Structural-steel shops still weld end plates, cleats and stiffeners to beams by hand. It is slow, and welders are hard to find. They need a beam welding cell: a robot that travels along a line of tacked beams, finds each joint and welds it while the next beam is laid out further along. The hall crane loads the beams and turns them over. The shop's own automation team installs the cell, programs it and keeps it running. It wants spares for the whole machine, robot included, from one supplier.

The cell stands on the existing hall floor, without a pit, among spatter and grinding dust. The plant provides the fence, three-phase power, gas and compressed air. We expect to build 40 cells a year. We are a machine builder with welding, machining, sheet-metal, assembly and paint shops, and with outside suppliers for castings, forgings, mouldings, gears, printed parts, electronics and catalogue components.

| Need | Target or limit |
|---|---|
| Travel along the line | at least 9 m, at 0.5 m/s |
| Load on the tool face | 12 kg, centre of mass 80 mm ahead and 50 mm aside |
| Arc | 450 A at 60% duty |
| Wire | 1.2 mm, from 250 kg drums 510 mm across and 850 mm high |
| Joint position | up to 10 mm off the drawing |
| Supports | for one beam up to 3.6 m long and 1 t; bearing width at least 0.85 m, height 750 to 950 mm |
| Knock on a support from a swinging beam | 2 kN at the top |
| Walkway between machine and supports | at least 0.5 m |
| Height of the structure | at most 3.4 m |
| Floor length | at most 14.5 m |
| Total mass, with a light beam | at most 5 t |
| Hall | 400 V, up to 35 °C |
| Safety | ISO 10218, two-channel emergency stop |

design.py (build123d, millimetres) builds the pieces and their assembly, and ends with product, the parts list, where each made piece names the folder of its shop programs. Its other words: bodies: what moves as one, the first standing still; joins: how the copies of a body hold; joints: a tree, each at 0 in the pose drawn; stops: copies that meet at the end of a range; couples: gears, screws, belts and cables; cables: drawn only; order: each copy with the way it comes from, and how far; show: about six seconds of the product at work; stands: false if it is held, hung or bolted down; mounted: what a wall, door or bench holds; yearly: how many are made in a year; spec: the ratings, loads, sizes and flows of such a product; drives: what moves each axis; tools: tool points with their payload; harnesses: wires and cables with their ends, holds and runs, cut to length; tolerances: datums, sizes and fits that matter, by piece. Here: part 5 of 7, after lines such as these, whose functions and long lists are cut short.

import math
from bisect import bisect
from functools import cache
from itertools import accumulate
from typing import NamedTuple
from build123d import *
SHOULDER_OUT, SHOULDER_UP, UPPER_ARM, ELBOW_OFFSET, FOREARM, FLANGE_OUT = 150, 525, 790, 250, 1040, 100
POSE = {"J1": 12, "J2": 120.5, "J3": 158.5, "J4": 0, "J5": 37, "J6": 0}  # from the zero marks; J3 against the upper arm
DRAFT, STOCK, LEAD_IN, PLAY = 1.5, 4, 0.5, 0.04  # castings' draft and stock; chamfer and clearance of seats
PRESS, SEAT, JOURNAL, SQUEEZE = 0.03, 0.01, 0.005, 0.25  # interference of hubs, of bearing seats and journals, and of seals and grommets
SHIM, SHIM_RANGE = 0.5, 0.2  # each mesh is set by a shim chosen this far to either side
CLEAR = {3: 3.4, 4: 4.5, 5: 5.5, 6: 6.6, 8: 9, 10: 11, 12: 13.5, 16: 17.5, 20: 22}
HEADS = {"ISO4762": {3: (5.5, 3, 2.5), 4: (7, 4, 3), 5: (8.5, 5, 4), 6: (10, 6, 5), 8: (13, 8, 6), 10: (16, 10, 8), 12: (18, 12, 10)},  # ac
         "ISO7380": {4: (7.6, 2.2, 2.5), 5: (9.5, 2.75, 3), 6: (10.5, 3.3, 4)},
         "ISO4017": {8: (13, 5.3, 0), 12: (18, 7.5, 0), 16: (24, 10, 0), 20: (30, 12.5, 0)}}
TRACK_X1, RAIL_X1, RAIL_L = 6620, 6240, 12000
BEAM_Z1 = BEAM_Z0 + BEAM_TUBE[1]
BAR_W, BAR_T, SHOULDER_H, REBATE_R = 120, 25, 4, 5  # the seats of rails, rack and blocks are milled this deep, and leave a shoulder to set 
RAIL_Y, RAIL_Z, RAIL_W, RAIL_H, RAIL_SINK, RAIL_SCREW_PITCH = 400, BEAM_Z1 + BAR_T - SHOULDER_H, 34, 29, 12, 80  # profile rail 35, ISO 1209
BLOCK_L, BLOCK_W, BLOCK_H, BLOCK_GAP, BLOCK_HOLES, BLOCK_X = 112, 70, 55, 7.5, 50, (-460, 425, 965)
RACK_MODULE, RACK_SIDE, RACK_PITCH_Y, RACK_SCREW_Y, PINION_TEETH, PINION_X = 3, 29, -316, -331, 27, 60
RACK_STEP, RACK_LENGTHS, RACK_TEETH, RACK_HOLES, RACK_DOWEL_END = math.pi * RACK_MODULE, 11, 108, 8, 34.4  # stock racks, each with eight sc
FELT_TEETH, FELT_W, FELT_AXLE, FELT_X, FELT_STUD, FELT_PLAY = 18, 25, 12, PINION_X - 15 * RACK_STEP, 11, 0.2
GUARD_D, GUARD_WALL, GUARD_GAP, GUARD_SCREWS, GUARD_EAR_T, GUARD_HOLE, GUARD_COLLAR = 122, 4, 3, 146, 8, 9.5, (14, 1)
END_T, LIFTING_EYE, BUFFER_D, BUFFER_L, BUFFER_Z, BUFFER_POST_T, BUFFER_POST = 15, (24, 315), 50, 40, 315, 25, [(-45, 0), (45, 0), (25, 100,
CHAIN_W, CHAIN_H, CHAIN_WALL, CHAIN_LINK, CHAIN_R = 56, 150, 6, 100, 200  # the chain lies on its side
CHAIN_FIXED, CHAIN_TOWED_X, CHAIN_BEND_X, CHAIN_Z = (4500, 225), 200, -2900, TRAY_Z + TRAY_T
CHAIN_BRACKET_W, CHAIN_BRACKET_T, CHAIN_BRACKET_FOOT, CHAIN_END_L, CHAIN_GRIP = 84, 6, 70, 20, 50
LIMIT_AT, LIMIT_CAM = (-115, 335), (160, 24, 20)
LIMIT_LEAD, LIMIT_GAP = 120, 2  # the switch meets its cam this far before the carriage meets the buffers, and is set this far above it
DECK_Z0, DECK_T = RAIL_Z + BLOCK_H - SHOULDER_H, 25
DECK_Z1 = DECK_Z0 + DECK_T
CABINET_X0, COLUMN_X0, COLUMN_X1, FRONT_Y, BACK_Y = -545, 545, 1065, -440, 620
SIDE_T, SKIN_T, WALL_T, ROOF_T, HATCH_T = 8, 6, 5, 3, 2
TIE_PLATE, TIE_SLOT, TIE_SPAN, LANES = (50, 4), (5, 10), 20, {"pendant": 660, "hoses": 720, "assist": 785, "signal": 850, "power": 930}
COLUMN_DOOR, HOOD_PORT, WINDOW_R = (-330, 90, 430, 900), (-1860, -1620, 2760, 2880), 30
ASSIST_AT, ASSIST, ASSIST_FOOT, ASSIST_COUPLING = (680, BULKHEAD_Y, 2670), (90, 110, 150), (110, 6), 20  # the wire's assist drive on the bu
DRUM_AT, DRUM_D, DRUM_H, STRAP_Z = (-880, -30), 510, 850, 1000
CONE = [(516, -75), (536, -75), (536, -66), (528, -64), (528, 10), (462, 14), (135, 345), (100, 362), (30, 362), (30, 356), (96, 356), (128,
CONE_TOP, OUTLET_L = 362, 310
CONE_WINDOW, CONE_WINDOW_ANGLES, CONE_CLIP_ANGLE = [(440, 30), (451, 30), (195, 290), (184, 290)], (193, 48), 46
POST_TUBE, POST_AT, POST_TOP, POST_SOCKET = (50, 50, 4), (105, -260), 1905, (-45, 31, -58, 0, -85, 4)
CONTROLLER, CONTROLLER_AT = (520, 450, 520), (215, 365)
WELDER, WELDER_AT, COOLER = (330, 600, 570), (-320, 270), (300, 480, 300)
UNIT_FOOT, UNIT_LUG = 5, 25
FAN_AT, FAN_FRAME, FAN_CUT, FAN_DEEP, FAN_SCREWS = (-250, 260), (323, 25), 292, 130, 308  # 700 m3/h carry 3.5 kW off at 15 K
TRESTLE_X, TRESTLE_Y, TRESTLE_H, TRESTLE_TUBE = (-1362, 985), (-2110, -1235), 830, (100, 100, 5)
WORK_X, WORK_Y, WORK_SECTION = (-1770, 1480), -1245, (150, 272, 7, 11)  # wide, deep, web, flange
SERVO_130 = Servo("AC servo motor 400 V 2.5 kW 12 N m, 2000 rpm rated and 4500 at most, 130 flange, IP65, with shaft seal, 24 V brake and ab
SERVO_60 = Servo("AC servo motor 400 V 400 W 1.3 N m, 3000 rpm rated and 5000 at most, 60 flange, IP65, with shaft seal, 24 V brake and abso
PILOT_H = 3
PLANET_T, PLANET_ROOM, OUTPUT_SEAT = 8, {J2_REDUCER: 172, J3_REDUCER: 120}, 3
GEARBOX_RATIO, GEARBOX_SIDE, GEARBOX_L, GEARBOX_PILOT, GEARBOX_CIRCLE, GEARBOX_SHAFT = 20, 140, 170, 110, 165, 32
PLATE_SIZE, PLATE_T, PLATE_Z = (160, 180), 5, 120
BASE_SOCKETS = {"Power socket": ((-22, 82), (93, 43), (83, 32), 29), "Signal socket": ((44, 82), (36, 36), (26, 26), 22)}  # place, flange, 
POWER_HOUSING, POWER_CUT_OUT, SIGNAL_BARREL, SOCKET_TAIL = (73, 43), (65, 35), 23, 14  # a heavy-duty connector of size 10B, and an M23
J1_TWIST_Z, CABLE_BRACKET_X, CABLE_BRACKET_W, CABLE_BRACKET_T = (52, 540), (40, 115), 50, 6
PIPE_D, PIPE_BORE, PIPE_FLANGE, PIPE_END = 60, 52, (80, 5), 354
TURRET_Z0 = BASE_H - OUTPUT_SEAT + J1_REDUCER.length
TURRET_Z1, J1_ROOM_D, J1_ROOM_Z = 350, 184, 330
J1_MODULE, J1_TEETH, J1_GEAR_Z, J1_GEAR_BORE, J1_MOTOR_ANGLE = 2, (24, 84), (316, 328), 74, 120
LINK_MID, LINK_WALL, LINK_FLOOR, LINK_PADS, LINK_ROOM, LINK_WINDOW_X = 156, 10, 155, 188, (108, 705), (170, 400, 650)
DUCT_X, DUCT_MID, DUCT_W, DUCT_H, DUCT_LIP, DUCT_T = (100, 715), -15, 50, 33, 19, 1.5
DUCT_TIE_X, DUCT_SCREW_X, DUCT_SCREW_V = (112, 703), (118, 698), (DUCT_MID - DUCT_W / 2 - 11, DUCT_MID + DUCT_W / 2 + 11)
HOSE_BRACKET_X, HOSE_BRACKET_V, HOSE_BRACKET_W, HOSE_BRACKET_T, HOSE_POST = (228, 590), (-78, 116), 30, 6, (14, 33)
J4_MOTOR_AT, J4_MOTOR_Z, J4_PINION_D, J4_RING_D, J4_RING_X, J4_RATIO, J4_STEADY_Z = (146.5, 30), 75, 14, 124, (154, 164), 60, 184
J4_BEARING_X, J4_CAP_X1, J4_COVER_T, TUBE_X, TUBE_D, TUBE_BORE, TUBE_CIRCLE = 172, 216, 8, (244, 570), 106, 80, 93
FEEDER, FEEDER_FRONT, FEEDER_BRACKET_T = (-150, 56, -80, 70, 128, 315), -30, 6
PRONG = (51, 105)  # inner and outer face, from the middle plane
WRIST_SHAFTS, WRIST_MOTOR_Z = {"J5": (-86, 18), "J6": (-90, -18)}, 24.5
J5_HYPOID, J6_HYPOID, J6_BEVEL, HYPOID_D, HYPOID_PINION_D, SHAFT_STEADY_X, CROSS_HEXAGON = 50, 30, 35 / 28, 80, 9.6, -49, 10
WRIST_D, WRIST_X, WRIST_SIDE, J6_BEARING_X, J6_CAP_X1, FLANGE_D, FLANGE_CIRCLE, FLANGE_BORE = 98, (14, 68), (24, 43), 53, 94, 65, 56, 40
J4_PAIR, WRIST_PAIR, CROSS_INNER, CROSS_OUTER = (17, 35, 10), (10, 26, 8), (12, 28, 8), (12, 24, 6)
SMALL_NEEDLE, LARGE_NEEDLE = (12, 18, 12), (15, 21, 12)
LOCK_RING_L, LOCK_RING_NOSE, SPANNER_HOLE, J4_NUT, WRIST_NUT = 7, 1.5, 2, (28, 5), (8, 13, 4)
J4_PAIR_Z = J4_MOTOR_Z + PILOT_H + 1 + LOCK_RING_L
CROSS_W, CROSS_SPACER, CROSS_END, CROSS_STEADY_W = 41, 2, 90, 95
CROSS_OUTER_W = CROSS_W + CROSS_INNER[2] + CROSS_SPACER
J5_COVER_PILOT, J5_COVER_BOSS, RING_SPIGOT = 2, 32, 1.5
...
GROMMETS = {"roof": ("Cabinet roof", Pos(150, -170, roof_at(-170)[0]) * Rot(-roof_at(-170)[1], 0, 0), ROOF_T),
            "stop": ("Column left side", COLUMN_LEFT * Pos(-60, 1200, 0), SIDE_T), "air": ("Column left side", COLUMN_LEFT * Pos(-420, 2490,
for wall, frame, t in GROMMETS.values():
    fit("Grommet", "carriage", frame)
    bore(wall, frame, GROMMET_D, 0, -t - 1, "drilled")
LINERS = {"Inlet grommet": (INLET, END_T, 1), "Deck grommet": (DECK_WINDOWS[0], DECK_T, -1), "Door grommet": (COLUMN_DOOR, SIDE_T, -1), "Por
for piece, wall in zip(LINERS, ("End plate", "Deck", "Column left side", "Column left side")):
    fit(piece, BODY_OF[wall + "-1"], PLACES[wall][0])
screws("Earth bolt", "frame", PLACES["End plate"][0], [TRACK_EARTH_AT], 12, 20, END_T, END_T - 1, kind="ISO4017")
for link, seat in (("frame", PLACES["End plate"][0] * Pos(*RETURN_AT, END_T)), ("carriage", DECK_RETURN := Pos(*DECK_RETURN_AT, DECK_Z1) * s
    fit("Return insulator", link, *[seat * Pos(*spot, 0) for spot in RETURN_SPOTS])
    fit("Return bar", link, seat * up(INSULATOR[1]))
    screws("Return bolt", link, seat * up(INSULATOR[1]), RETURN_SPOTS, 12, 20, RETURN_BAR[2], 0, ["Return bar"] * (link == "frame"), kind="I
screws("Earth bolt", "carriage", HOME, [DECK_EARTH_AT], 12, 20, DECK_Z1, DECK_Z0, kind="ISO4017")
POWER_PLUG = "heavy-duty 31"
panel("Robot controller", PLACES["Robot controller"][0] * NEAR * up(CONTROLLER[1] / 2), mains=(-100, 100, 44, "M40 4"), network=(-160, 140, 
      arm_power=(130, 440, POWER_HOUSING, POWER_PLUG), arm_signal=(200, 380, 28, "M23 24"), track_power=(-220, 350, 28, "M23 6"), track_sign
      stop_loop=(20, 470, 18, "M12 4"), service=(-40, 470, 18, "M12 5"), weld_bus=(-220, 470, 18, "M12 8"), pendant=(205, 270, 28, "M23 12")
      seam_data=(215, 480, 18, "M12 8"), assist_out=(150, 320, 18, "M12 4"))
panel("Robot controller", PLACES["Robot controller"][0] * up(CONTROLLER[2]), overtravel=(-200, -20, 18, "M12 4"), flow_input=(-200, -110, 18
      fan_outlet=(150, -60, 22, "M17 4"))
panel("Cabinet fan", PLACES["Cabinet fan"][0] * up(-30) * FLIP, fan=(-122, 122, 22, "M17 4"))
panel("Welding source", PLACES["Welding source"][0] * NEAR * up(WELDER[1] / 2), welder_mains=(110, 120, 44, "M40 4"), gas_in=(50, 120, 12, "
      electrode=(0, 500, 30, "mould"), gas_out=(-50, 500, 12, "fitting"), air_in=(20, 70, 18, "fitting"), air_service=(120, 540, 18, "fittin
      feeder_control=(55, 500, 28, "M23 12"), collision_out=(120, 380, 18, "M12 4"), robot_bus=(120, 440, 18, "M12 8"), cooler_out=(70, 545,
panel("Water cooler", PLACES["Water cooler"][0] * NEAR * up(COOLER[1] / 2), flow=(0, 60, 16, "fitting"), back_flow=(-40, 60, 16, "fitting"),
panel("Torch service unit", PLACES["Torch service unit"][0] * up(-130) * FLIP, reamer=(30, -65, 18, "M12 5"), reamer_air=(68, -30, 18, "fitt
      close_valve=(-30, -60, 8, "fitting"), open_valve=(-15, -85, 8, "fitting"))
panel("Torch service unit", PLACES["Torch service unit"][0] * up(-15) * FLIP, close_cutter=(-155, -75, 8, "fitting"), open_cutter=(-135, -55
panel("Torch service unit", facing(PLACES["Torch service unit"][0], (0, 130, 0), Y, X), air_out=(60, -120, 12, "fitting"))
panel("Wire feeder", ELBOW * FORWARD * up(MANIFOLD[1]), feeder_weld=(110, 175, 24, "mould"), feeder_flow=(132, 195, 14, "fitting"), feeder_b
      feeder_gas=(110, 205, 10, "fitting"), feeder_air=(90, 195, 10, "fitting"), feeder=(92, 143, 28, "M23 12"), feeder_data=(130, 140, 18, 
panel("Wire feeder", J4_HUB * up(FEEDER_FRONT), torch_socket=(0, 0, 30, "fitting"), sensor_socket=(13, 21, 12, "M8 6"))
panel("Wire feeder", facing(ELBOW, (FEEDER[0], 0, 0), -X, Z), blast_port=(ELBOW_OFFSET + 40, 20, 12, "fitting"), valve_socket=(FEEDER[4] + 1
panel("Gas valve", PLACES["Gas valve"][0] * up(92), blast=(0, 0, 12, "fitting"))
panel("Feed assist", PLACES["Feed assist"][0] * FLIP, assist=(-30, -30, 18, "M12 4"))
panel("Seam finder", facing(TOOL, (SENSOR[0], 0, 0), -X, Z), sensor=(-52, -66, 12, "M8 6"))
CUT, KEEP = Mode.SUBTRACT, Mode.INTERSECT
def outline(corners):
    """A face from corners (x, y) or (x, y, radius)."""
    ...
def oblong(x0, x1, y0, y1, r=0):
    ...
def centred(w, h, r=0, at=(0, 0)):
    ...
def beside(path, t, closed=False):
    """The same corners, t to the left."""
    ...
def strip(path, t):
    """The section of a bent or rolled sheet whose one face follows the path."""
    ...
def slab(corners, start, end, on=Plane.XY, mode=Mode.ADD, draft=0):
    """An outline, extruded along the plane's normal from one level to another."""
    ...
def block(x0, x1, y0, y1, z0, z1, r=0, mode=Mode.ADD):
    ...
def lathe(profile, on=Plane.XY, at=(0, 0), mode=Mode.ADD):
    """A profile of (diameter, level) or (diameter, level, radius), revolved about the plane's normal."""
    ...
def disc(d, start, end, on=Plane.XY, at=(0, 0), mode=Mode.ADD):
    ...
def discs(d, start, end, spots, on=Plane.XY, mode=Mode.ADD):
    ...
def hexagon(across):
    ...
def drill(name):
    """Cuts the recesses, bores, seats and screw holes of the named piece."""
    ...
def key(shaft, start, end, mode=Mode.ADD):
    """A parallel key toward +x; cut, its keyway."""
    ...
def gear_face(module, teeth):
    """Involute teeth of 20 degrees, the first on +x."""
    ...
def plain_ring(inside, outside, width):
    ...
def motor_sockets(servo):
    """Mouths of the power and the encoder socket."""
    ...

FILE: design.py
def make_reducer_input(j):
    r, servo = REDUCERS[j][0], MOTORS[j][0]
    with BuildPart() as sun:
        if j == "J1":
            disc(r.bore - PLAY, -25, r.spigot + 1)
            disc(r.bore + JOURNAL, r.spigot + 1, J1_ROOM_Z + 10 - TURRET_Z0)
            disc(J1_GEAR_BORE - PLAY, r.spigot + 1, J1_ROOM_Z - TURRET_Z0)
            disc(r.hub_d, r.spigot + 1, J1_GEAR_Z[0] - TURRET_Z0)
            disc(PIPE_D + 3, -25, 50, mode=CUT)
        else:
            disc(r.hub_d, PILOT_H + 3, SUN_END[j] - PLANET_T - 1)
            disc(r.sun_d, PILOT_H + 3, SUN_END[j])
            disc(servo.shaft + PLAY / 2, 0, servo.shaft_l, mode=CUT)
            key(servo.shaft, 0, servo.shaft_l - 2, CUT)
        drill(j + " reducer input")
    return sun.part


def make_track_gearbox_case():
    with BuildPart() as case:
        slab(centred(GEARBOX_SIDE, GEARBOX_SIDE, 10), 0, 15)
        disc(GEARBOX_SIDE - 4, 0, GEARBOX_L - 25)
        slab(centred(SERVO_130.side, SERVO_130.side, 14), GEARBOX_L - 25, GEARBOX_L, Plane(spin(45)))
        disc(GEARBOX_PILOT - PLAY, -20, 0)
        disc(106, 38, 112, mode=CUT)
        disc(40.06, -20, GEARBOX_L, mode=CUT)
        drill("Track gearbox case")
    return case.part


def make_track_gearbox_output():
    end = start_of("Track pinion") - DECK_Z1
    with BuildPart() as carrier:
        disc(GEARBOX_SHAFT, end, 0)
        disc(40, end + 50, 40)
        disc(104, 40, 100)
        disc(40.6, 70, 100, mode=CUT)
        key(GEARBOX_SHAFT, end + 4, end + 46)
    return carrier.part


def make_track_gearbox_input():
    with BuildPart() as sun:
        disc(40, PILOT_H + 3, GEARBOX_L - 71)
        disc(SERVO_130.shaft - PRESS, 0, SERVO_130.shaft_l + 2, mode=CUT)
        key(SERVO_130.shaft, 0, SERVO_130.shaft_l, CUT)
    return sun.part


# The hypoid and bevel sets are bought lapped in pairs, as the shop cuts spur teeth only
def make_j4_hypoid_pinion():  # the motor's keyed shaft slides in its socket, and takes no thrust
    journal, race = J4_PAIR[0], LARGE_NEEDLE[0] - PLAY
    shoulder, steady = J4_PAIR_Z - SHIM - J4_MOTOR_Z, J4_STEADY_Z - J4_MOTOR_Z
    with BuildPart() as pinion:
        lathe([(0, 6), (22, 6), (22, shoulder), (journal + JOURNAL, shoulder), (journal + JOURNAL, J4_THREAD_Z[0]), (journal, J4_THREAD_Z[0]), (journal, J4_THREAD_Z[1]), (race, J4_THREAD_Z[1] + 1),
               (race, steady + 2), (J4_PINION_D, steady + 4), (J4_PINION_D, 140), (0, 140)])
        disc(SERVO_60.shaft + PLAY, 0, SERVO_60.shaft_l + 1, mode=CUT)
        key(SERVO_60.shaft, 0, SERVO_60.shaft_l - 2, CUT)
    return pinion.part


def make_j4_hypoid_ring():
    t, hub = J4_RING_X[1] - J4_RING_X[0], J4_BEARING_X - J4_RING_X[0]
    with BuildPart() as ring:
        lathe([(90, 0), (J4_RING_D, 0), (J4_RING_D, t), (88, t), (78, t + 4), (78, hub - SHIM), (69.8, hub - SHIM), (69.8, hub + RING_SPIGOT), (50.06, hub + RING_SPIGOT), (50.06, t), (72, t), (72, 3), (90, 3)])
        drill("J4 hypoid ring")
    return ring.part


def make_wrist_hypoid_pinion():
    tail, journal, race, shoulder = WRIST_NUT[0], WRIST_PAIR[0] + JOURNAL, SMALL_NEEDLE[0] - PLAY, 2 * WRIST_PAIR[2] + SHIM
    steady = SHAFT_STEADY_X - WRIST_PAIR_X
    with BuildPart() as pinion:
        lathe([(0, WRIST_THREAD_X[0]), (tail, WRIST_THREAD_X[0]), (tail, 1), (journal, 1), (journal, shoulder), (14, shoulder), (14, shoulder + 10), (race, shoulder + 12), (race, steady + 4),
               (HYPOID_PINION_D, steady + 8), (HYPOID_PINION_D, steady + 30), (0, steady + 30)])
        key(tail, WRIST_THREAD_X[1] + 1, -2)
    return pinion.part


def tooth_face(j, side):
    """Where the teeth of a wrist ring stand along J5."""
    return -WRIST_SHAFTS[j][0] + side * (HYPOID_PINION_D / 2 + 0.3)


def make_j5_hypoid_ring():
    face = tooth_face("J5", -1) - J5_RING_W
    with BuildPart() as ring:
        lathe([(18, -RING_SPIGOT), (40 - PLAY, -RING_SPIGOT), (40 - PLAY, SHIM), (47, SHIM), (47, 6), (HYPOID_D, 6), (HYPOID_D, face), (54, face), (54, 11), (40, 11), (40, 6), (18, 6)])
        drill("J5 hypoid ring")
    return ring.part


def make_j6_hypoid_ring():  # dished round the stub that runs in the cover
    face, nose, back = tooth_face("J6", 1), CROSS_OUTER_W + CROSS_OUTER[2] + SHIM, PRONG[1] - J5_COVER_PILOT - 1
    dish, floor, stub, end = J5_COVER_BOSS + 2, CROSS_STEADY_W - 1, LARGE_NEEDLE[0] - PLAY, CROSS_STEADY_W + LARGE_NEEDLE[2]
    with BuildPart() as ring:
        lathe([(0, nose), (15, nose), (16, nose + 2), (16, floor - 6), (44, floor - 6), (44, floor), (52, face + 2), (54, face + 2), (54, face), (HYPOID_D, face), (HYPOID_D, back),
               (dish, back), (dish, floor), (stub, floor), (stub, end - LEAD_IN), (stub - 2 * LEAD_IN, end), (0, end)])
        disc(CROSS_OUTER[0] + PLAY, nose, J5_RING_W, mode=CUT)
        slab(hexagon(CROSS_HEXAGON), nose, CROSS_END + 1, mode=CUT)
        drill("J6 hypoid ring")
    return ring.part


def make_j6_bevel_pinion():
    with BuildPart() as pinion:
        lathe([(0, 30.5), (48.2, 30.5), (55.4, 35), (55.4, 39), (17, 39), (17, CROSS_W - SHIM), (CROSS_INNER[0] + JOURNAL, CROSS_W - SHIM), (CROSS_INNER[0] + JOURNAL, J5_RING_W - 1), (0, J5_RING_W - 1)])
        slab(hexagon(CROSS_HEXAGON), J5_RING_W - 1, CROSS_END)
        drill("J6 bevel pinion")
    return pinion.part


def make_j6_bevel_ring():
    end, room = J6_BEARING_X - SHIM, J6_NUT_D + 1
    with BuildPart() as ring:
        lathe([(room, 24.7), (61, 24.7), (70, 28.3), (70, 36), (64, 39), (64, 48), (59, end), (50, end), (50, J6_NUT_X[1]), (room, J6_NUT_X[1])])
        block(0, 25 - J6_KEY_SINK + J6_KEY[1] + 0.2, *row(J6_KEY[1], 2), J6_NUT_X[1], end, mode=CUT)
    return ring.part


def rail_section(play=0.0):
    w, n, h = RAIL_W / 2 + play, 12.5 + play, RAIL_H
    half = [(w, -play), (w, 0.45 * h), (n, 0.58 * h), (n, 0.68 * h), (w, 0.8 * h), (w, h + play)]
    return half + [(-y, z) for y, z in half[::-1]]


def make_guide_rail():
    with BuildPart() as rail:
        slab(rail_section(), *row(RAIL_L - 20, 2), Plane.YZ)
        drill("Guide rail")
    return rail.part


def make_guide_block():
    with BuildPart() as runner:
        slab(centred(BLOCK_L - 32, BLOCK_W), BLOCK_GAP, BLOCK_H)
        slab(centred(BLOCK_L, BLOCK_W - 2), BLOCK_GAP, BLOCK_H - 2)  # end caps with spatter scrapers
        slab(rail_section(0.05), *row(BLOCK_L, 2), Plane.YZ, CUT)
        lathe([(0, 0), (9, 0), (9, 4), (4.5, 6), (6.5, 9), (0, 11)], Plane((-BLOCK_L / 2, 0, BLOCK_H - 13), z_dir=-X))  # grease nipple
        drill("Guide block")
    return runner.part


def make_rack():
    m, step, flank, half = RACK_MODULE, RACK_STEP, math.tan(math.radians(20)), RACK_LENGTHS * RACK_TEETH // 2
    gaps, gap = range(-half, half + 1), step / 4 + 0.05
    teeth = [(k * step + s * (gap + y * flank), y) for k in gaps for s, y in ((-1, m), (-1, -1.25 * m), (1, -1.25 * m), (1, m))][1:-1]
    with BuildPart() as rack:
        extrude(Face(Wire.make_polygon([*teeth, (teeth[-1][0], m - RACK_SIDE), (teeth[0][0], m - RACK_SIDE)])), RACK_SIDE, dir=(0, 0, 1))
        drill("Rack")
    return rack.part


def make_buffer():
    with BuildPart() as buffer:
        lathe([(0, -END_T), (10, -END_T), (10, 0), (BUFFER_D, 0), (BUFFER_D - 4, BUFFER_L, 5), (0, BUFFER_L)])
    return buffer.part


def make_return_insulator():
    d, high, stud = INSULATOR
    with BuildPart() as post:
        slab(hexagon(d - 4), 0, high)
        disc(12, -stud, 0)
        drill("Return insulator")
    return post.part


def make_chain_end():
    with BuildPart() as link:
        block(-CHAIN_END_L, 0, *row(CHAIN_BRACKET_W, 2), 1, CHAIN_H)
        block(-CHAIN_END_L, 0, *row(CHAIN_W - 2 * CHAIN_WALL, 2), CHAIN_WALL, CHAIN_H - CHAIN_WALL, mode=CUT)
        drill("Chain end")
    return link.part


def make_energy_chain():
    fixed, towed = CHAIN_FIXED[0] - CHAIN_BEND_X, CHAIN_TOWED_X - CHAIN_END_L - CHAIN_BEND_X

    def lane(w):
        r = CHAIN_R + w / 2
        return strip([(fixed, r), (-r, r, r), (-r, -r, r), (towed, -r)], w)

    with BuildPart() as chain:
        slab(lane(CHAIN_W), 0, CHAIN_H)
        add(Pos(fixed, CHAIN_R, 0) * make_chain_end())
        slab(lane(CHAIN_W - 2 * CHAIN_WALL), CHAIN_WALL, CHAIN_H - CHAIN_WALL, mode=CUT)
        add([Solid.make_box(12, CHAIN_W, CHAIN_H - 4 * CHAIN_WALL, Plane((x, y - CHAIN_W / 2, 2 * CHAIN_WALL)))
             for end, y in ((fixed, CHAIN_R), (towed, -CHAIN_R)) for x in range(10, end - 40, CHAIN_LINK)], mode=CUT)
    return chain.part


def make_limit_switch():
    with BuildPart() as switch:
        disc(12, BEAM_Z1 + BAR_T + LIMIT_CAM[2] + LIMIT_GAP - DECK_Z1, 20)
        slab(hexagon(17), 0, 4)
    return switch.part


def make_rack_lubricator():
    with BuildPart() as pump:
        lathe([(4, -FELT_STUD), (16, -FELT_STUD), (16, 0), (30, 0), (30, 15), (66, 35), (66, 125, 10), (0, 125), (0, 15), (4, 15)])
    return pump.part


def make_felt_pinion_axle():
    top = RAIL_Z + RACK_SIDE - DECK_Z0 + FELT_PLAY
    low = top - FELT_W - 2 * FELT_PLAY
    with BuildPart() as axle:
        lathe([(0, low - 2), (18, low - 2), (18, low), (FELT_AXLE - 0.1, low), (FELT_AXLE - 0.1, top), (16, top), (16, FELT_STUD), (0, FELT_STUD)])
        slab(hexagon(22), top, 0)
        disc(4, (low + top) / 2 - 2, FELT_STUD, mode=CUT)
        disc(3, -FELT_AXLE, FELT_AXLE, Plane.XZ, (0, (low + top) / 2), CUT)
    return axle.part


def make_felt_pinion():
    with BuildPart() as wheel:
        extrude(gear_face(RACK_MODULE, FELT_TEETH), FELT_W, dir=(0, 0, 1))
        disc(FELT_AXLE, 0, FELT_W, mode=CUT)
    return wheel.part


def sockets(name):
    """The sockets and terminals of a bought unit."""
    for _, frame, size, by in (socket for socket in SOCKETS.values() if socket[0] == name):
        on = Plane(PLACES[name][0].inverse() * frame)
        if by == POWER_PLUG:
            slab(centred(*size, 4), -SOCKET_L - 1, 0, on)
        else:
            disc(size, -SOCKET_L - 1, 0, on)


def cased_unit(name, size, lugs):
    """A bought unit in a sheet case with a grille, on a foot plate."""
    w, deep, h = size
    with BuildPart() as unit:
        slab(centred(w + lugs[0], deep + lugs[1]), 0, UNIT_FOOT)
        slab(centred(w, deep, 8), 0, h)
        add([Solid.make_box(0.6 * w, 3, 10, Plane((-0.3 * w, deep / 2 - 3, h / 2 + z))) for z in row(24, 8)], mode=CUT)
        sockets(name)
        drill(name)
    return unit.part


def make_robot_controller():
    return cased_unit("Robot controller", CONTROLLER, (2 * UNIT_LUG, -20))


def make_welding_source():
    return cased_unit("Welding source", WELDER, (2 * UNIT_LUG, -20))


def make_water_cooler():
    return cased_unit("Water cooler", COOLER, (-20, 2 * UNIT_LUG))


def make_cabinet_fan():
    (side, proud), throat = FAN_FRAME, 250
    with BuildPart() as fan:
        slab(centred(side, side, 6), 0, proud)
        slab(centred(FAN_CUT - 1, FAN_CUT - 1, 4), -30, 0)
        disc(throat + 8, -FAN_DEEP, 0)
        disc(throat, -FAN_DEEP, proud - 4, mode=CUT)
        add([Solid.make_box(throat + 20, 8, 4, Plane((-throat / 2 - 10, y - 4, proud - 4))) for y in row(12, 22)], mode=CUT)
        disc(90, -FAN_DEEP, -40)  # motor
        with BuildPart(mode=Mode.PRIVATE) as guard:
            add([Solid.make_box(throat + 8, 3, 3, Plane((-throat / 2 - 4, y - 1.5, -FAN_DEEP))) for y in row(12, 21)])
            disc(throat + 4, -FAN_DEEP, 0, mode=KEEP)
        add(guard.part)
        sockets("Cabinet fan")
        drill("Cabinet fan")
    return fan.part


def make_wire_drum():
    with BuildPart() as drum:
        disc(DRUM_D, 0, DRUM_H)
        lathe([(0, 10), (300, 10), (300, DRUM_H - 150), (DRUM_D - 12, DRUM_H - 150), (DRUM_D - 12, DRUM_H), (0, DRUM_H)], mode=CUT)
    return drum.part


def make_drum_cone():
    with BuildPart() as cone:
        lathe(CONE)
        revolve(spin(CONE_WINDOW_ANGLES[0]) * NEAR * outline([(d / 2, z) for d, z in CONE_WINDOW]), Axis.Z, CONE_WINDOW_ANGLES[1])
        for k in range(3):
            slab(centred(12, 30, 4, (CONE[3][0] / 2 + 2, 0)), -48, -24, Plane(spin(CONE_CLIP_ANGLE + 120 * k)))
    return cone.part


def make_wire_outlet():
    with BuildPart() as outlet:
        lathe([(6, -12), (30, -12), (30, 0), (42, 0), (42, 90), (48, 92), (48, OUTLET_L - 50), (32, OUTLET_L - 12), (14, OUTLET_L - 10), (14, OUTLET_L), (6, OUTLET_L)])
        slab(hexagon(19), OUTLET_L - 11, OUTLET_L - 2)  # the conduit's union nut
        disc(6, 0, OUTLET_L, mode=CUT)
    return outlet.part


def make_drum_strap():
    r, wall = DRUM_D / 2 + 3, CABINET_X0 - DRUM_AT[0]
    with BuildPart() as strap:
        slab(strip([(wall - 3, r + 35), (wall - 3, r), (-r, r, r), (-r, -r, r), (wall - 3, -r), (wall - 3, -r - 35)], 3), -25, 25)
        slab(centred(26, 90, 5, (r + 11, 0)), -30, 30, Plane(spin(195)))  # ratchet
        drill("Drum strap")
    return strap.part


def screw_heads(spots, level, on):
    """The button heads of a bought unit's own screws."""
    across, high, socket = HEADS["ISO7380"][5]
    for spot in spots:
        lathe([(0, level), (across, level), (across, level + high, 2), (0, level + high)], on, spot)
        slab(hexagon(socket), level + 1, level + high, Plane(on.location * Pos(*spot, 0)), CUT)


def make_torch_service_unit():
    with BuildPart() as unit:
        block(-45, 85, 0, 130, -130, 195, 4)  # reamer's case
        block(-45, 85, 0, 130, 180, 181.5, mode=CUT)  # the seam under its lid
        block(-43.5, 83.5, 1.5, 128.5, 180, 181.5, 3)
        screw_heads([(-28, 188), (68, 188), (45, -65), (68, -65)], 0, Plane.XZ)
        block(*POST_SOCKET)
        slab(centred(POST_TUBE[0], POST_TUBE[1] + 0.5, 6, (0, -POST_TUBE[1] / 2)), POST_SOCKET[4], 0, mode=CUT)
        block(-85, -45, 30, 120, -20, 180)
        block(-165, -85, 40, 140, -15, 160, 3)  # wire cutter
        block(-168, -165, 48, 132, -8, 153)  # its side cover
        screw_heads([(-150, 130), (-110, 130), (-95, 35)], -40, Plane.XZ)
        disc(70, 160, 192, at=(-128, 90))
        block(-110, -45, 50, 120, -125, -50, 3)  # catch box
        block(85, 110, 40, 90, 150, 170)
        lathe([(0, -225), (40, -225), (46, -70), (76, -68), (76, -35), (70, -35), (70, 75), (78, 75), (78, 135, 10), (50, 138), (50, 170), (0, 170)], at=(124, 65))  # air motor and sprayer
        lathe([(0, 150), (24, 150), (24, 185), (44, 195), (0, 195)], at=(20, 65), mode=CUT)  # takes the nozzle
        sockets("Torch service unit")
        drill("Torch service unit")
    return unit.part


def flanged_socket(name, side, d, nose):
    with BuildPart() as socket:
        slab(centred(side, side, 4), 0, 4)
        disc(d, -SOCKET_TAIL, nose)
        drill(name)
    return socket.part


def make_pendant_socket():
    return flanged_socket("Pendant socket", 56, 32, 30)


def make_signal_socket():
    _, flange, _, high = BASE_SOCKETS["Signal socket"]
    return flanged_socket("Signal socket", flange[0], SIGNAL_BARREL, high)


def make_power_socket():
    _, flange, _, high = BASE_SOCKETS["Power socket"]
    with BuildPart() as socket:
        slab(centred(*flange, 4), 0, 4)
        slab(centred(*POWER_HOUSING, 4), 0, high)
        slab(centred(POWER_HOUSING[0] + 12, 18, 2), 9, high - 2)  # locking levers
        slab(centred(*(side - 1 for side in POWER_CUT_OUT), 3), -SOCKET_TAIL, 0)  # modules
        drill("Power socket")
    return socket.part


def make_stop_button():
    with BuildPart() as button:
        lathe([(0, -SIDE_T - 12), (22, -SIDE_T - 12), (22, 0), (30, 0), (30, 12), (22, 14), (22, 20), (40, 22), (40, 34, 8), (0, 36)])
    return button.part


def make_stop_button_contacts():
    with BuildPart() as contacts:
        slab(centred(40, 30, 2), -45, 0)
        disc(22, -12, 0, mode=CUT)
    return contacts.part


def make_standoff():
    with BuildPart() as standoff:
        slab(hexagon(5.5), 0, STANDOFF_H)
        disc(3, -PLATE_T, 0)
        disc(3, 3, STANDOFF_H, mode=CUT)
    return standoff.part


def make_hose_post():
    with BuildPart() as sleeve:
        disc(HOSE_POST[0], 0, HOSE_POST[1])
        disc(CLEAR[6], 0, HOSE_POST[1], mode=CUT)
    return sleeve.part


def make_guard_sleeve():
    with BuildPart() as sleeve:
        disc(GUARD_HOLE - 0.5, 0, GUARD_EAR_T)
        disc(GUARD_COLLAR[0], -GUARD_COLLAR[1], 0)
        disc(CLEAR[6], -GUARD_COLLAR[1], GUARD_EAR_T, mode=CUT)
    return sleeve.part


def flanged_bush(d):
    with BuildPart() as bush:
        lathe([(d - 4, -9), (d + SQUEEZE, -9), (d + SQUEEZE, 0), (d + 7, 0), (d + 5, 3), (d - 4, 3)])
    return bush.part


def make_grommet():
    return flanged_bush(GROMMET_D)


def make_lead_grommet():
    return flanged_bush(LEAD_GROMMET_D)


def make_pipe_bush():
    return flanged_bush(PIPE_BORE)

def make_liner(name):  # the strip has a lip on one side only
    window, t, side = LINERS[name]
    rim, face = oblong(*window, WINDOW_R), t * (side > 0)
    with BuildPart() as liner:
        slab(beside(rim, -SQUEEZE, closed=True), 0, t)
        slab(beside(rim, -8, closed=True), face, face + 2 * side)
        slab(beside(rim, 2, closed=True), -2, t + 2, mode=CUT)
    return liner.part


def make_sensor_gland():
    with BuildPart() as gland:
        slab(hexagon(20), 0, 5)
        lathe([(0, -14), (16, -14), (16, 18, 1.5), (0, 18)])
        disc(11.6, -14, 18, mode=CUT)
    return gland.part


def make_encoder_battery():
    with BuildPart() as holder:
        slab(centred(66, 56, 4), 0, 30)
        drill("Encoder battery")
    return holder.part


def make_eye_bolt():
    with BuildPart() as bolt:
        lathe([(0, -14), (10, -14), (10, 0), (25, 0), (20, 8), (0, 8)])
        add(Solid.make_torus(17.5, 5, Plane.XZ.shift_origin((0, 0, 25))))
    return bolt.part


def make_grease_nipple():
    with BuildPart() as nipple:
        slab(hexagon(11), 0, 4)
        lathe([(2, -5.5), (8, -5.5), (8, 4), (4.5, 6), (6.5, 9), (4, 11), (2, 11)])
    return nipple.part


def make_grease_plug(d=8):
    with BuildPart() as plug:
        lathe([(0, -8), (d, -8), (d, 0), (d + 4, 0), (d + 4, 3), (0, 3)])
        slab(hexagon(d / 2), -2, 3, mode=CUT)
    return plug.part


@cache
def make_cable_clamp(d, stand):
    """A rubber-lined clamp on an M6 stud; the cable runs along x."""
    with BuildPart() as clamp:
        slab(hexagon(11), 0, stand)
        if stand > 40:
            slab(hexagon(19), 0, stand - d / 2 - 8)
        disc(6, -CLAMP_STUD, 0)
        disc(d + 7, -9, 9, Plane.YZ, (0, stand))
        block(-6, 6, -d / 2 - 9, d / 2 + 9, stand - 3, stand + 3)
        disc(d, -9, 9, Plane.YZ, (0, stand), CUT)
    return clamp.part


def make_wire_feeder():
    x0, x1, y0, y1, z0, z1 = FEEDER
    with BuildPart() as case:
        slab(oblong(x0, x1, z0, z1, 10), -y1, -y0, Plane.XZ)
        block(FEEDER_FRONT, x1, y0 + 4, y1, z0, z1 - 4, mode=CUT)
        for inset, mode in ((6, CUT), (7.5, Mode.ADD)):  # the seam round the door
            slab(beside(oblong(x0, x1, z0, z1, 12), inset, closed=True), -y0 - 1.5, -y0, Plane.XZ, mode)
        block(FEEDER_FRONT - 15, FEEDER_FRONT + 15, y0 - 4, y0 + 24, z1 - 20, z1 + 4, 3)  # its latch
        slab(oblong(-24, 6, 222, 258, 3), -y0, 2 - y0, Plane.XZ)  # and lock plate
        screw_heads([(-16, 230), (-16, 250)], 2 - y0, Plane.XZ)
        block(x0 + 6, FEEDER_FRONT - 6, y0 + 6, y1 - 6, z0 + 20, z1 - 6, mode=CUT)
        disc(23, -VALVE_THREAD - 6, 0, Plane(ELBOW.inverse() * PLACES["Gas valve"][0]))
        add(make_feeder_drive(), mode=CUT)
        block(*MANIFOLD, 4)
        sockets("Wire feeder")
        disc(4, x0, FEEDER_FRONT, Plane.YZ, (0, ELBOW_OFFSET), CUT)
        drill("Wire feeder")
    return case.part


def make_feeder_drive():  # motor, plate and four rolls
    middle = (FEEDER[0] + FEEDER_FRONT) / 2
    with BuildPart() as drive:
        block(FEEDER[0] + 3, FEEDER_FRONT - 3, 8, 20, FEEDER[4] + 30, ELBOW_OFFSET + 50)
        discs(40, -8, 8, grid(46, 41.2, (middle, ELBOW_OFFSET)), Plane.XZ)
        disc(80, -62, -20, Plane.XZ, (middle, ELBOW_OFFSET - 40))
    return drive.part


def make_feed_assist():
    (w, h, length), (reach, t) = ASSIST, ASSIST_FOOT
    with BuildPart() as unit:
        slab(centred(w, h, 6), 0, length)
        block(-reach, 0, *row(h, 2), 0, t, 6)
        disc(60, 0, w / 2 + 85, Plane.YZ, (0, length / 2))  # motor
        disc(20, -ASSIST_COUPLING, length + ASSIST_COUPLING)
        disc(4, -ASSIST_COUPLING, length + ASSIST_COUPLING, mode=CUT)
        sockets("Feed assist")
        drill("Feed assist")
    return unit.part


def make_gas_valve():
    with BuildPart() as valve:
        disc(12, -VALVE_THREAD, 50)
        slab(centred(34, 30, 3), 50, 92)
        sockets("Gas valve")
    return valve.part


def make_insulating_disc():
    with BuildPart() as washer:
        add(plain_ring(30, MOUNT_FLANGE[0], INSULATION_T))
        drill("Insulating disc")
    return washer.part


def make_insulating_bush():
    (collar, t), end = BUSH_COLLAR, 0.5 - MOUNT_FLANGE[1] - INSULATION_T
    with BuildPart() as bush:
        lathe([(4.2, end), (BUSH_D, end), (BUSH_D, 0), (collar, 0), (collar, t), (4.2, t)])
    return bush.part


def make_torch_mount():
    (x, face), flange = MOUNT_X, MOUNT_FLANGE[0]
    with BuildPart() as mount:
        lathe([(30, x), (flange, x), (flange, face), (MOUNT_D, face), (MOUNT_D, 152), (MOUNT_D - 4, 152), (MOUNT_D - 4, 166), (MOUNT_D, 166), (MOUNT_D, 225, 4), (52, 232), (52, 258), (44, 260), (44, 308, 3),
               (28, 312), (28, 335), (22, 337), (22, NECK_X[0]), (0, NECK_X[0]), (0, x + 30), (30, x + 30)], Plane.YZ)
        drill("Torch mount")
    return mount.part


NECK_END = Pos(NECK_X[1], 0, -NECK_R) * Rot(0, NECK_BEND, 0) * Pos(NECK_TAIL, 0, NECK_R) * FORWARD


def make_torch_neck():
    with BuildPart() as neck:
        with BuildLine(Plane.XZ):
            straight = Line((NECK_X[0], 0), (NECK_X[1], 0))
            bend = JernArc(straight @ 1, straight % 1, NECK_R, -NECK_BEND)
            Line(bend @ 1, bend @ 1 + (bend % 1) * NECK_TAIL)
        with BuildSketch(Plane.YZ.offset(NECK_X[0])):
            Circle(NECK_D / 2)
            Circle(2.5, mode=CUT)
        sweep()
    return neck.part


def make_torch_nozzle():
    with BuildPart() as nozzle:
        lathe([(10, 0), (23, 0), (23, NOZZLE_L - 22), (17, NOZZLE_L), (14, NOZZLE_L), (19, NOZZLE_L - 22), (19, 14), (10, 14)], Plane(NECK_END))
    return nozzle.part


def make_contact_tip():  # with the diffuser and the wire's end
    with BuildPart() as tip:
        lathe([(0, 0), (10, 0), (10, 50), (8, 50), (6, NOZZLE_L - 2), (1.2, NOZZLE_L - 2), (1.2, NOZZLE_L + STICK_OUT), (0, NOZZLE_L + STICK_OUT)], Plane(NECK_END))
    return tip.part


def make_seam_finder():
    x0, x1, y0, y1, z0, z1 = SENSOR
    with BuildPart() as sensor:
        slab(oblong(y0, y1, z0, z1, 2), x0, x1, Plane.YZ)
        slab(oblong(y0 + 5, y1 - 5, z0 + 5, z1 - 5, 3), x1 - 2, x1, Plane.YZ, CUT)  # window
        sockets("Seam finder")
        drill("Seam finder")
    return sensor.part


def make_return_clamp():
    """A G-clamp round the trestle's top, with the lug for the weld return."""
    side, under = -TRESTLE_TUBE[0] / 2 + 2, -TRESTLE_TUBE[1]
    with BuildPart() as clamp:
        slab(strip([(14, 26), (side - 18, 26, 26), (side - 18, under - 30, 26), (14, under - 30)], 16), -9, 9, Plane.XZ)
        disc(22, 0, 12)
        disc(22, under - 8, under)
        disc(12, under - 60, under)
        disc(8, -20, 85, Plane.YZ, (0, under - 52))
        disc(24, side - 110, side - 10, Plane.YZ, (0, -35))
    return clamp.part


def make_work_beam():
    """The work: an I-beam with its tacked end plates, stiffeners, cleat and fin plate."""
    (w, h, web, flange), (x0, x1) = WORK_SECTION, WORK_X
    half = [(w / 2, 0), (w / 2, flange), (web / 2, flange, 12), (web / 2, h - flange, 12), (w / 2, h - flange), (w / 2, h)]
    with BuildPart() as beam:
        slab(half + [(-y, *rest) for y, *rest in half[::-1]], x0, x1, Plane.YZ)
        for x in (x0 - 16, x1):
            block(x, x + 16, -150, 150, -100, 395)
            discs(22, x, x + 16, grid(210, 420, (0, 148)), Plane.YZ, CUT)
        for x in (-470, -210):
            block(x - 5, x + 5, -w / 2, w / 2, flange, h - flange)
        slab([(85, h), (300, h), (300, h + 14), (101, h + 14), (101, h + 165), (85, h + 165)], -270, 175, Plane.XZ)
        slab([(101, h + 14), (290, h + 14), (290, h + 35), (101, h + 155)], 70, 80, Plane.XZ)
        slab([(-390, 0), (-390, -125), (-325, -200), (-135, -62), (-135, 0)], -5, 5, Plane.XZ)
        discs(18, -5, 5, [(-335, -152), (-290, -110)], Plane.XZ, CUT)
        for x in (x0 + 185, x1 - 180):
            block(x, x + 50, -w / 2 - 15, 0, -10, 0)
    return beam.part


# ================================================================ Wiring
HARNESSES = []

def port(key):
    piece, frame, _, by = SOCKETS[key]
    return {"on": piece + "-1", "by": by, "at": frame.position, "out": way(frame, 0, 0, 1), "row": way(frame, 1, 0, 0), "keyed": "label"}


def tie(copy, at, along):
    return {"tie": copy, "at": at, "along": along}


def harness(name, after, runs, wires=(), cables=(), ends=(), holds=()):
    """Sockets and clamps that the runs name are looked up; other ends and holds are given."""
    keys = [stop for run in runs for stop in (run["via"] if isinstance(run, dict) else run) if isinstance(stop, str)]
    HARNESSES.append({"name": name, "after": after, "ends": {key: port(key) for key in keys if key in SOCKETS} | dict(ends),
                      "holds": {key: HOLDS[key][0] for key in keys if key in HOLDS} | dict(holds), "runs": runs, "wires": list(wires), "cables": list(cables)})


def cable(kind, start, end, nets=(), amps=0.1, first=1, **more):
    """Its cores run pin to pin, from the pin first at the start."""
    colours = ("brown", "black", "grey", "blue", "white", "red")
    load = lambda net: 0 if net.endswith("PE") else BRAKE_AMPS if "brake" in net else PHASE_AMPS.get(net, amps)
    cores = [[net, str(first + k), str(k + 1), "green-yellow" if net.endswith("PE") else colours[k % 6], load(net)] for k, net in enumerate(nets)]
    return {"kind": kind, "from": start, "to": end, **({"cores": cores} if cores else {}), **more}


def hose(colour, d, start, end):
    return cable(f"{colour} PU hose {d}x{d - 2 - d // 10}", start, end, d=d)


def covered(cover, *via):
    return {"via": via, "cover": cover}


def through(frame, *spots):
    return [point(frame, *spot) for spot in spots]


def motor_ends(j):
    frame = PLACES[j + " motor encoder"][0]
    angled = {"exit": way(frame, 0, 0, -1), "fitted_in_place": True} if j in WRIST_SHAFTS else {}
    return {f"{j} {what}": {"on": j + " motor encoder-1", "by": by, "at": point(frame, *at), "out": way(frame, 1, 0, 0), "row": way(frame, 0, 1, 0), "keyed": "label", **angled}
            for what, (by, *_), at in zip(("motor", "encoder"), MOTORS[j][0].plugs, motor_sockets(MOTORS[j][0]))}


def motor_fork(j):
    """Where a motor's two leads part, in front of its sockets."""
    frame = PLACES[j + " motor encoder"][0] * Pos(*motor_sockets(MOTORS[j][0])[0])
    return {"at": point(frame, 100, 12, 0), "along": way(frame, -1, 0, 0)}


def to_motor(start, j, *lengths):
    return [covered("sleeve", start, lengths[0], j + " motor"), [start, lengths[1], j + " encoder"]]


def board_end(board, ref):
    return {"board": board + "-1", "ref": ref}


def nets_of(j, names):
    return [f"{j} {name}" for name in names]


PHASES, MOTOR_NETS, ENCODER_NETS = ("L1", "L2", "L3", "PE"), ("U", "V", "W", "PE", "brake +", "brake -"), ("5V", "0V", "data +", "data -")
MOTOR_WIRES = {"J1": (1, 5), "J2": (1, 5), "J3": (0.75, 2.5), "J4": (0.5, 1.2), "J5": (0.5, 0.7), "J6": (0.5, 0.7)}  # mm2, A
PHASE_AMPS, BRAKE_AMPS = {f"{j} {phase}": amps for j, (_, amps) in MOTOR_WIRES.items() for phase in "UVW"}, 0.8
CHANNELS, COLLISION = ("1a", "1b", "2a", "2b"), ["collision a", "collision b"]
WELD_LEAD, WELD_AMPS, EARTH_LEAD = "120 mm2 silicone black", 348, "16 mm2 flex green-yellow"  # 450 A for 60% of the time heats as 348 A do


def lug_end(bolt, mm2, out=Y):
    name, _, number = bolt.rpartition("-")
    frame = PLACES[name][int(number) - 1]
    return {"lug": {"on": bolt, "by": "ring M12", "mm2": mm2, "at": frame.position, "out": out, "row": way(frame, 0, 0, 1)}}


def column_ties(x, d, count=3):
    """A bundle is tied to the plates on both diaphragms and on the bulkhead."""
    return {f"bar {k}": tie(f"Tie plate-{k}", point(frame, x - COLUMN_MID, 0, TIE_PLATE[1] + d / 2), way(frame, 0, 1, 0)) for k, frame in enumerate(PLACES["Tie plate"][:count], 1)}


def up_the_column(x):
    return ["bar 1", 860, "bar 2", 1200, [x, -150, 2380], "bar 3"]


harness("Supply", "Robot controller-1",
        [["hall", 125, "inlet"], covered("ties", "inlet", 2090, "anchor"), ["inlet", 630, [TRACK_X1 + 130, 80, 140], "lug"],
         {"via": ["anchor", round(CHAIN_FIXED[0] + CHAIN_TOWED_X + 2 * (CHAIN_GRIP - CHAIN_BEND_X) + math.pi * CHAIN_R),
                  *through(PLACES["Energy chain"][0] * up(CHAIN_H / 2), *polar(2 * CHAIN_R, (90, 180, 270))), "tow"], "chain": True},
         covered("ties", "tow", 480, [430, -160, 270], "deck", 50, "fan out"), ["fan out", 215, "mains"], ["fan out", 305, "network"], ["fan out", 295, "guard"],
         covered("ties", "fan out", 380, "source"), *[["source", length, key] for key, length in (("welder mains", 137), ("gas in", 240), ("air in", 265), ("deck lug", 256))]],
        [["weld -", "deck lug.1", "lug.1", "240 mm2 silicone black", WELD_AMPS]],
        [cable("4x4 chain cable", "hall", "mains", PHASES, 11), cable("4x16 chain cable", "hall", "welder mains", PHASES, 32, first=5), cable("Cat6 chain cable", "hall", "network", d=6),
         cable("8x0.25 chain cable", "hall", "guard", nets_of("guard", CHANNELS) + nets_of("station stop", CHANNELS), first=9), hose("black", 8, "hall", "gas in"), hose("green", 12, "hall", "air in")],
        {"hall": {"by": "open", "at": [TRACK_X1 + 130, CHAIN_FIXED[1], 90], "out": -X}, **lug_end("Return bolt-2", 240), "deck lug": lug_end("Return bolt-3", 240, X)["lug"]},
        {"inlet": {"at": [TRACK_X1 + END_T / 2, CHAIN_FIXED[1], CHAIN_Z + 22], "along": -X}, "fan out": {"at": [220, -130, 390], "along": -X}, "source": {"at": [-130, -230, 430], "along": -X}})
harness("Work lead", "Robot controller-1", [["work", 290, "lug"]], [["weld -", "work.1", "lug.1", WELD_LEAD, WELD_AMPS]], ends=lug_end("Return bolt-4", 120))
harness("Weld return", "Return clamp-1",
        [{"via": ["clamp", 13820, [-1600, -2035, 795], [-1600, -2035, 9], [-1540, -620, 9], [-1660, -475, 140], [-1820, -470, 140], [-2050, -465, 95], [-2280, -470, 138], [-2430, -470, 138],
                  [-2680, -560, 9], [-2800, -560, 9], [-2800, -60, 9], [TRACK_X1 + 55, -60, 9], [TRACK_X1 + 55, -200, RETURN_AT[1] - RETURN_PITCH / 2], "lug"], "dressed": True}],  # it lies loose on two feet and on the floor under the track
        [["weld -", "clamp.1", "lug.1", WELD_LEAD, WELD_AMPS]],
        ends={"clamp": {"on": "Return clamp-1", "by": "mould", "at": point(PLACES["Return clamp"][0], -158, 0, -35), "out": -X}, **lug_end("Return bolt-1", 120)})
harness("Track earth", "Robot controller-1", [["hall", 260, "lug"]], [["PE", "hall.1", "lug.1", EARTH_LEAD]],
        ends={"hall": {"by": "open", "at": [TRACK_X1 + 200, 330, 10], "out": -X}, **lug_end("Earth bolt-1", 16, -Z)})
harness("Cabinet earth", "Robot controller-1", [["bond", 152, "lug"]], [["PE", "bond.1", "lug.1", EARTH_LEAD]], ends=lug_end("Earth bolt-2", 16))

for what, end, kind, nets, amps in (("power", "Track motor", "6x1 screened cable", MOTOR_NETS, 5), ("signal", "Track encoder", "6x0.14 screened cable", (*ENCODER_NETS, "battery +", "battery -"), 0.1)):
    harness("Track " + what, "Robot controller-1", [["track " + what, 330, end]], cables=[cable(kind, "track " + what, end, nets_of("Track", nets), amps)], ends={end: motor_ends("Track")[end]})
harness("Weld bus", "Robot controller-1", [["weld bus", 450, [-90, -160, 780], "robot bus"]], cables=[cable("Cat6 cable", "weld bus", "robot bus", d=6)])
harness("Cooler lead", "Robot controller-1", [["cooler out", 280, [-240, -160, 930], "cooler in"]], cables=[cable("4x1.5 cable", "cooler out", "cooler in", nets_of("cooler", PHASES), 3)])
harness("Stop button", "Robot controller-1", [["stop loop", 1140, [300, -10, 900], *through(GROMMETS["stop"][1], (0, 0, 50), (0, 0, -30)), "button"]],
        cables=[cable("4x0.25 cable", "stop loop", "button", nets_of("stop", CHANNELS))],
        ends={"button": {"on": "Stop button contacts-1", "by": "ferrule", "at": point(PLACES["Stop button contacts"][0], 0, 0, -45), "out": -X, "row": Y, "pitch": 8}})
harness("Limit switch", "Robot controller-1", [["switch", 840, [-110, 335, 900], [-50, 340, 990], "overtravel"]], cables=[cable("4x0.25 cable", "switch", "overtravel", nets_of("limit", ("24V", "out 1", "0V", "out 2")))],
        ends={"switch": {"on": "Limit switch-1", "by": "lead", "at": point(PLACES["Limit switch"][0], 0, 0, 20), "out": Z}})
harness("Flow switch", "Robot controller-1", [["flow switch", 580, [-150, -80, 1080], [-20, 150, 1030], "flow input"]], cables=[cable("2x0.34 cable", "flow switch", "flow input", ("flow a", "flow b"))])
harness("Collision input", "Robot controller-1", [["collision out", 635, [-130, -130, 720], [20, 50, 960], "collision input"]], cables=[cable("2x0.34 cable", "collision out", "collision input", COLLISION)])
harness("Fan lead", "Robot controller-1", [["fan outlet", 570, [330, 300, 1120], [380, 420, 1100], "fan"]], cables=[cable("4x0.75 cable", "fan outlet", "fan", nets_of("fan", PHASES), 0.2)])
harness("Pendant", "Robot controller-1", [["pendant", 760, [COLUMN_X0, -60, 660], "bar 1", 860, "bar 2", 640, [700, -60, 2050], [700, -250, 1950], "socket"]],
        cables=[cable("12x0.25 screened cable", "pendant", "socket", nets_of("pendant", ("24V", "0V", "TX+", "TX-", "RX+", "RX-", "stop 1a", "stop 1b", "stop 2a", "stop 2b", "enable 1", "enable 2")), 0.5)],
        ends={"socket": {"on": "Pendant socket-1", "by": "M23 12", "at": point(PLACES["Pendant socket"][0], 0, 0, -SOCKET_TAIL), "out": X}}, holds=column_ties(LANES["pendant"], 8, 2))
harness("Service", "Torch service unit-1", [["service", 1060, [150, -80, 1000], *through(GROMMETS["roof"][1], (-7, 0, -40), (-7, 0, 20)), "reamer"]],
        cables=[cable("5x0.34 cable", "service", "reamer", nets_of("reamer", ("24V", "0V", "start", "cut", "done")), 0.5)])
harness("Service air", "Torch service unit-1", [["air service", 1100, [-120, -170, 1000], *through(GROMMETS["roof"][1], (4, 0, -40), (4, 0, 20)), "reamer air"]], cables=[hose("green", 12, "air service", "reamer air")])
for stroke, length, bend in (("close", 260, (-110, 70, -165)), ("open", 295, (-100, 45, -180))):
    ends = (stroke + " cutter", stroke + " valve")
    harness("Cutter " + stroke, "Torch service unit-1", [[ends[0], length, point(PLACES["Torch service unit"][0], *bend), ends[1]]], cables=[hose("grey", 4, *ends)])

# Phases and brakes have a module each in the power connector, and the earth has the leading contact of its frame
POWER_NETS = [net for names in (MOTOR_NETS[:3], MOTOR_NETS[4:]) for j in POSE for net in nets_of(j, names)] + ["PE"]
BASE_ENDS = {}
for what, lead, kind, d, plug, nets in (("power", 860, "31x1 screened 600 V cable", 18, {"by": POWER_PLUG, "amps": 16}, POWER_NETS),
                                        ("signal", 750, "24x0.25 screened cable", 11, {"by": "M23 24"}, [net for j in POSE for net in nets_of(j, ENCODER_NETS)])):
    socket = what.title() + " socket"
    frame, x = PLACES[socket][0], LANES[what]
    BASE_ENDS[what] = {"on": "Connector plate-1", "drawn": socket + "-1", **plug, "at": point(frame, 0, 0, -SOCKET_TAIL), "out": -X}
    harness("Robot " + what, "Base bolt-4", [["arm " + what, lead, [COLUMN_X0, -100, 740], *up_the_column(x), 1520, [x, -1400, 2750], [COLUMN_X0, frame.position.Y, 2790], "plug"]],
            cables=[cable(kind, "arm " + what, "plug", nets)], holds=column_ties(x, d),
            ends={"arm " + what: port("arm " + what) | plug, "plug": {"on": socket + "-1", **plug, "at": point(frame, 0, 0, BASE_SOCKETS[socket][3]), "out": X, "row": Y}})

# The arm is wired on the bench, through the base's open foot; the tails let the connector plate be wired beside its window
FORKED, DUCT_ROOF = ("J1", "J2", "J3", "J4"), LINK_PADS + DUCT_H - DUCT_T
harness("Arm", HOLDS["elbow"][0]["by"],
        [["power", 60, "earths"], covered("ties", "earths", 230, *through(BASE, (-60, 80, 70), (-15, 55, 15)), "base"), covered("ties", "signal", 300, *through(BASE, (-80, -85, 80), (-15, -55, 15)), "base"),
         covered("sleeve", "battery", 380, *through(PLACES["Lead grommet"][0], (0, 10, 38), (0, 0, 10), (0, 0, -12)), *through(BASE, (-90, 0, 140), (-50, 0, 25)), "base"),
         ["base", J1_TWIST_Z[1] - J1_TWIST_Z[0] + 0.5, *through(BASE, (0, 0, PIPE_Z), (0, 0, PIPE_END)), "wing"],
         covered("sleeve", "wing", 345, *through(TURRET, (-20, -12, 588), (-44, -26, 550), (-44, -28, 470), (-22, -40, 400)), "turret"),
         covered("braid", "turret", 230, *through(TURRET, (-45, -145, 385), (-110, -115, 385)), "motors"), covered("sleeve", "motors", 180, *through(TURRET, (-200, -30, 480)), "J1 fork"),
         covered("braid", "motors", 460, *through(TURRET, (-175, 80, 385), (-90, 200, 382)), "J2 lead", 100, "J2 fork"),
         covered("grey sleeve", "turret", 120, *through(TURRET, (-10, -160, 385)), "shoulder"),
         covered("grey conduit 23", "shoulder", 600, *through(TURRET, (-130, -205, 440), (-115, -210, 540), (0, -210, 575), (130, -210, 535)), "duct 1"),
         {"via": ["duct 1", DUCT_TIE_X[1] - DUCT_TIE_X[0], "duct 2"], "in": "Cable duct-1"},
         covered("grey conduit 17", "duct 2", 650, *through(ELBOW, (30, -220, -20), (150, -215, 5), (235, -145, 80)), "elbow"),
         covered("braid", "elbow", 185, *through(ELBOW, (230, 60, 112)), "far side"), covered("sleeve", "far side", 110, "J3 fork"), covered("sleeve", "far side", 150, "J4 fork"),
         covered("braid", "far side", 295, *through(ELBOW, (110, 100, 150), (50, 135, 235)), "bore"), covered("sleeve", "bore", 675, *through(FORE, (60, 12.5, -4), (250, 12.5, -4), (400, 8, -24), (520, -14, -22)), "forearm"),
         *[run for j in FORKED for run in to_motor(j + " fork", j, *((60, 73) if j == "J4" else (52, 64)))], *to_motor("forearm", "J5", 105, 120), *to_motor("forearm", "J6", 95, 100)],
        [[*(("PE", "earths.1") if net.endswith("PE") else (net, f"power.{POWER_NETS.index(net) + 1}")), f"{j} motor.{k + 1}",
          f"{MOTOR_WIRES[j][0] if k < 4 else 0.5} mm2 PTFE 600 V flex {colour}", PHASE_AMPS.get(net, BRAKE_AMPS * (k > 3))]
         for j in POSE for k, (net, colour) in enumerate(zip(nets_of(j, MOTOR_NETS), ("brown", "black", "grey", "green-yellow", "white", "blue")))]
        + [["PE", f"power.{len(POWER_NETS)}", "earths.1", "1.5 mm2 PTFE 600 V flex green-yellow"]]
        + [[net, f"battery.{2 * n + k + 1}", f"{j} encoder.{5 + k}", "0.14 mm2 flex " + colour, 0.001] for n, j in enumerate(POSE) for k, (net, colour) in enumerate((("BACKUP", "red"), ("GND", "black")))],
        [cable("4x0.14 screened robot cable", "signal", j + " encoder", nets_of(j, ENCODER_NETS), first=4 * n + 1) for n, j in enumerate(POSE)],
        {**BASE_ENDS, "battery": {**board_end("Battery board", "J2"), "fitted_in_place": True}, **{key: end for j in POSE for key, end in motor_ends(j).items()},
         "earths": {"by": "splice", "body": "carriage", "at": BASE_ENDS["power"]["at"] - X * 60, "along": -X}},
        {"motors": {"at": point(TURRET, -160, -45, 395), "along": way(TURRET, -0.4, 1, 0.2)}, "far side": {"at": point(ELBOW, 175, 105, 95), "along": way(ELBOW, -1, 0.3, -0.2)},
         **{f"duct {k}": tie("Cable duct-1", point(J2_OUT, x, DUCT_MID, DUCT_ROOF - d / 2), way(J2_OUT, 1, 0, 0)) for k, x, d in zip((1, 2), DUCT_TIE_X, (31, 23))},
         **{j + " fork": motor_fork(j) for j in FORKED}})
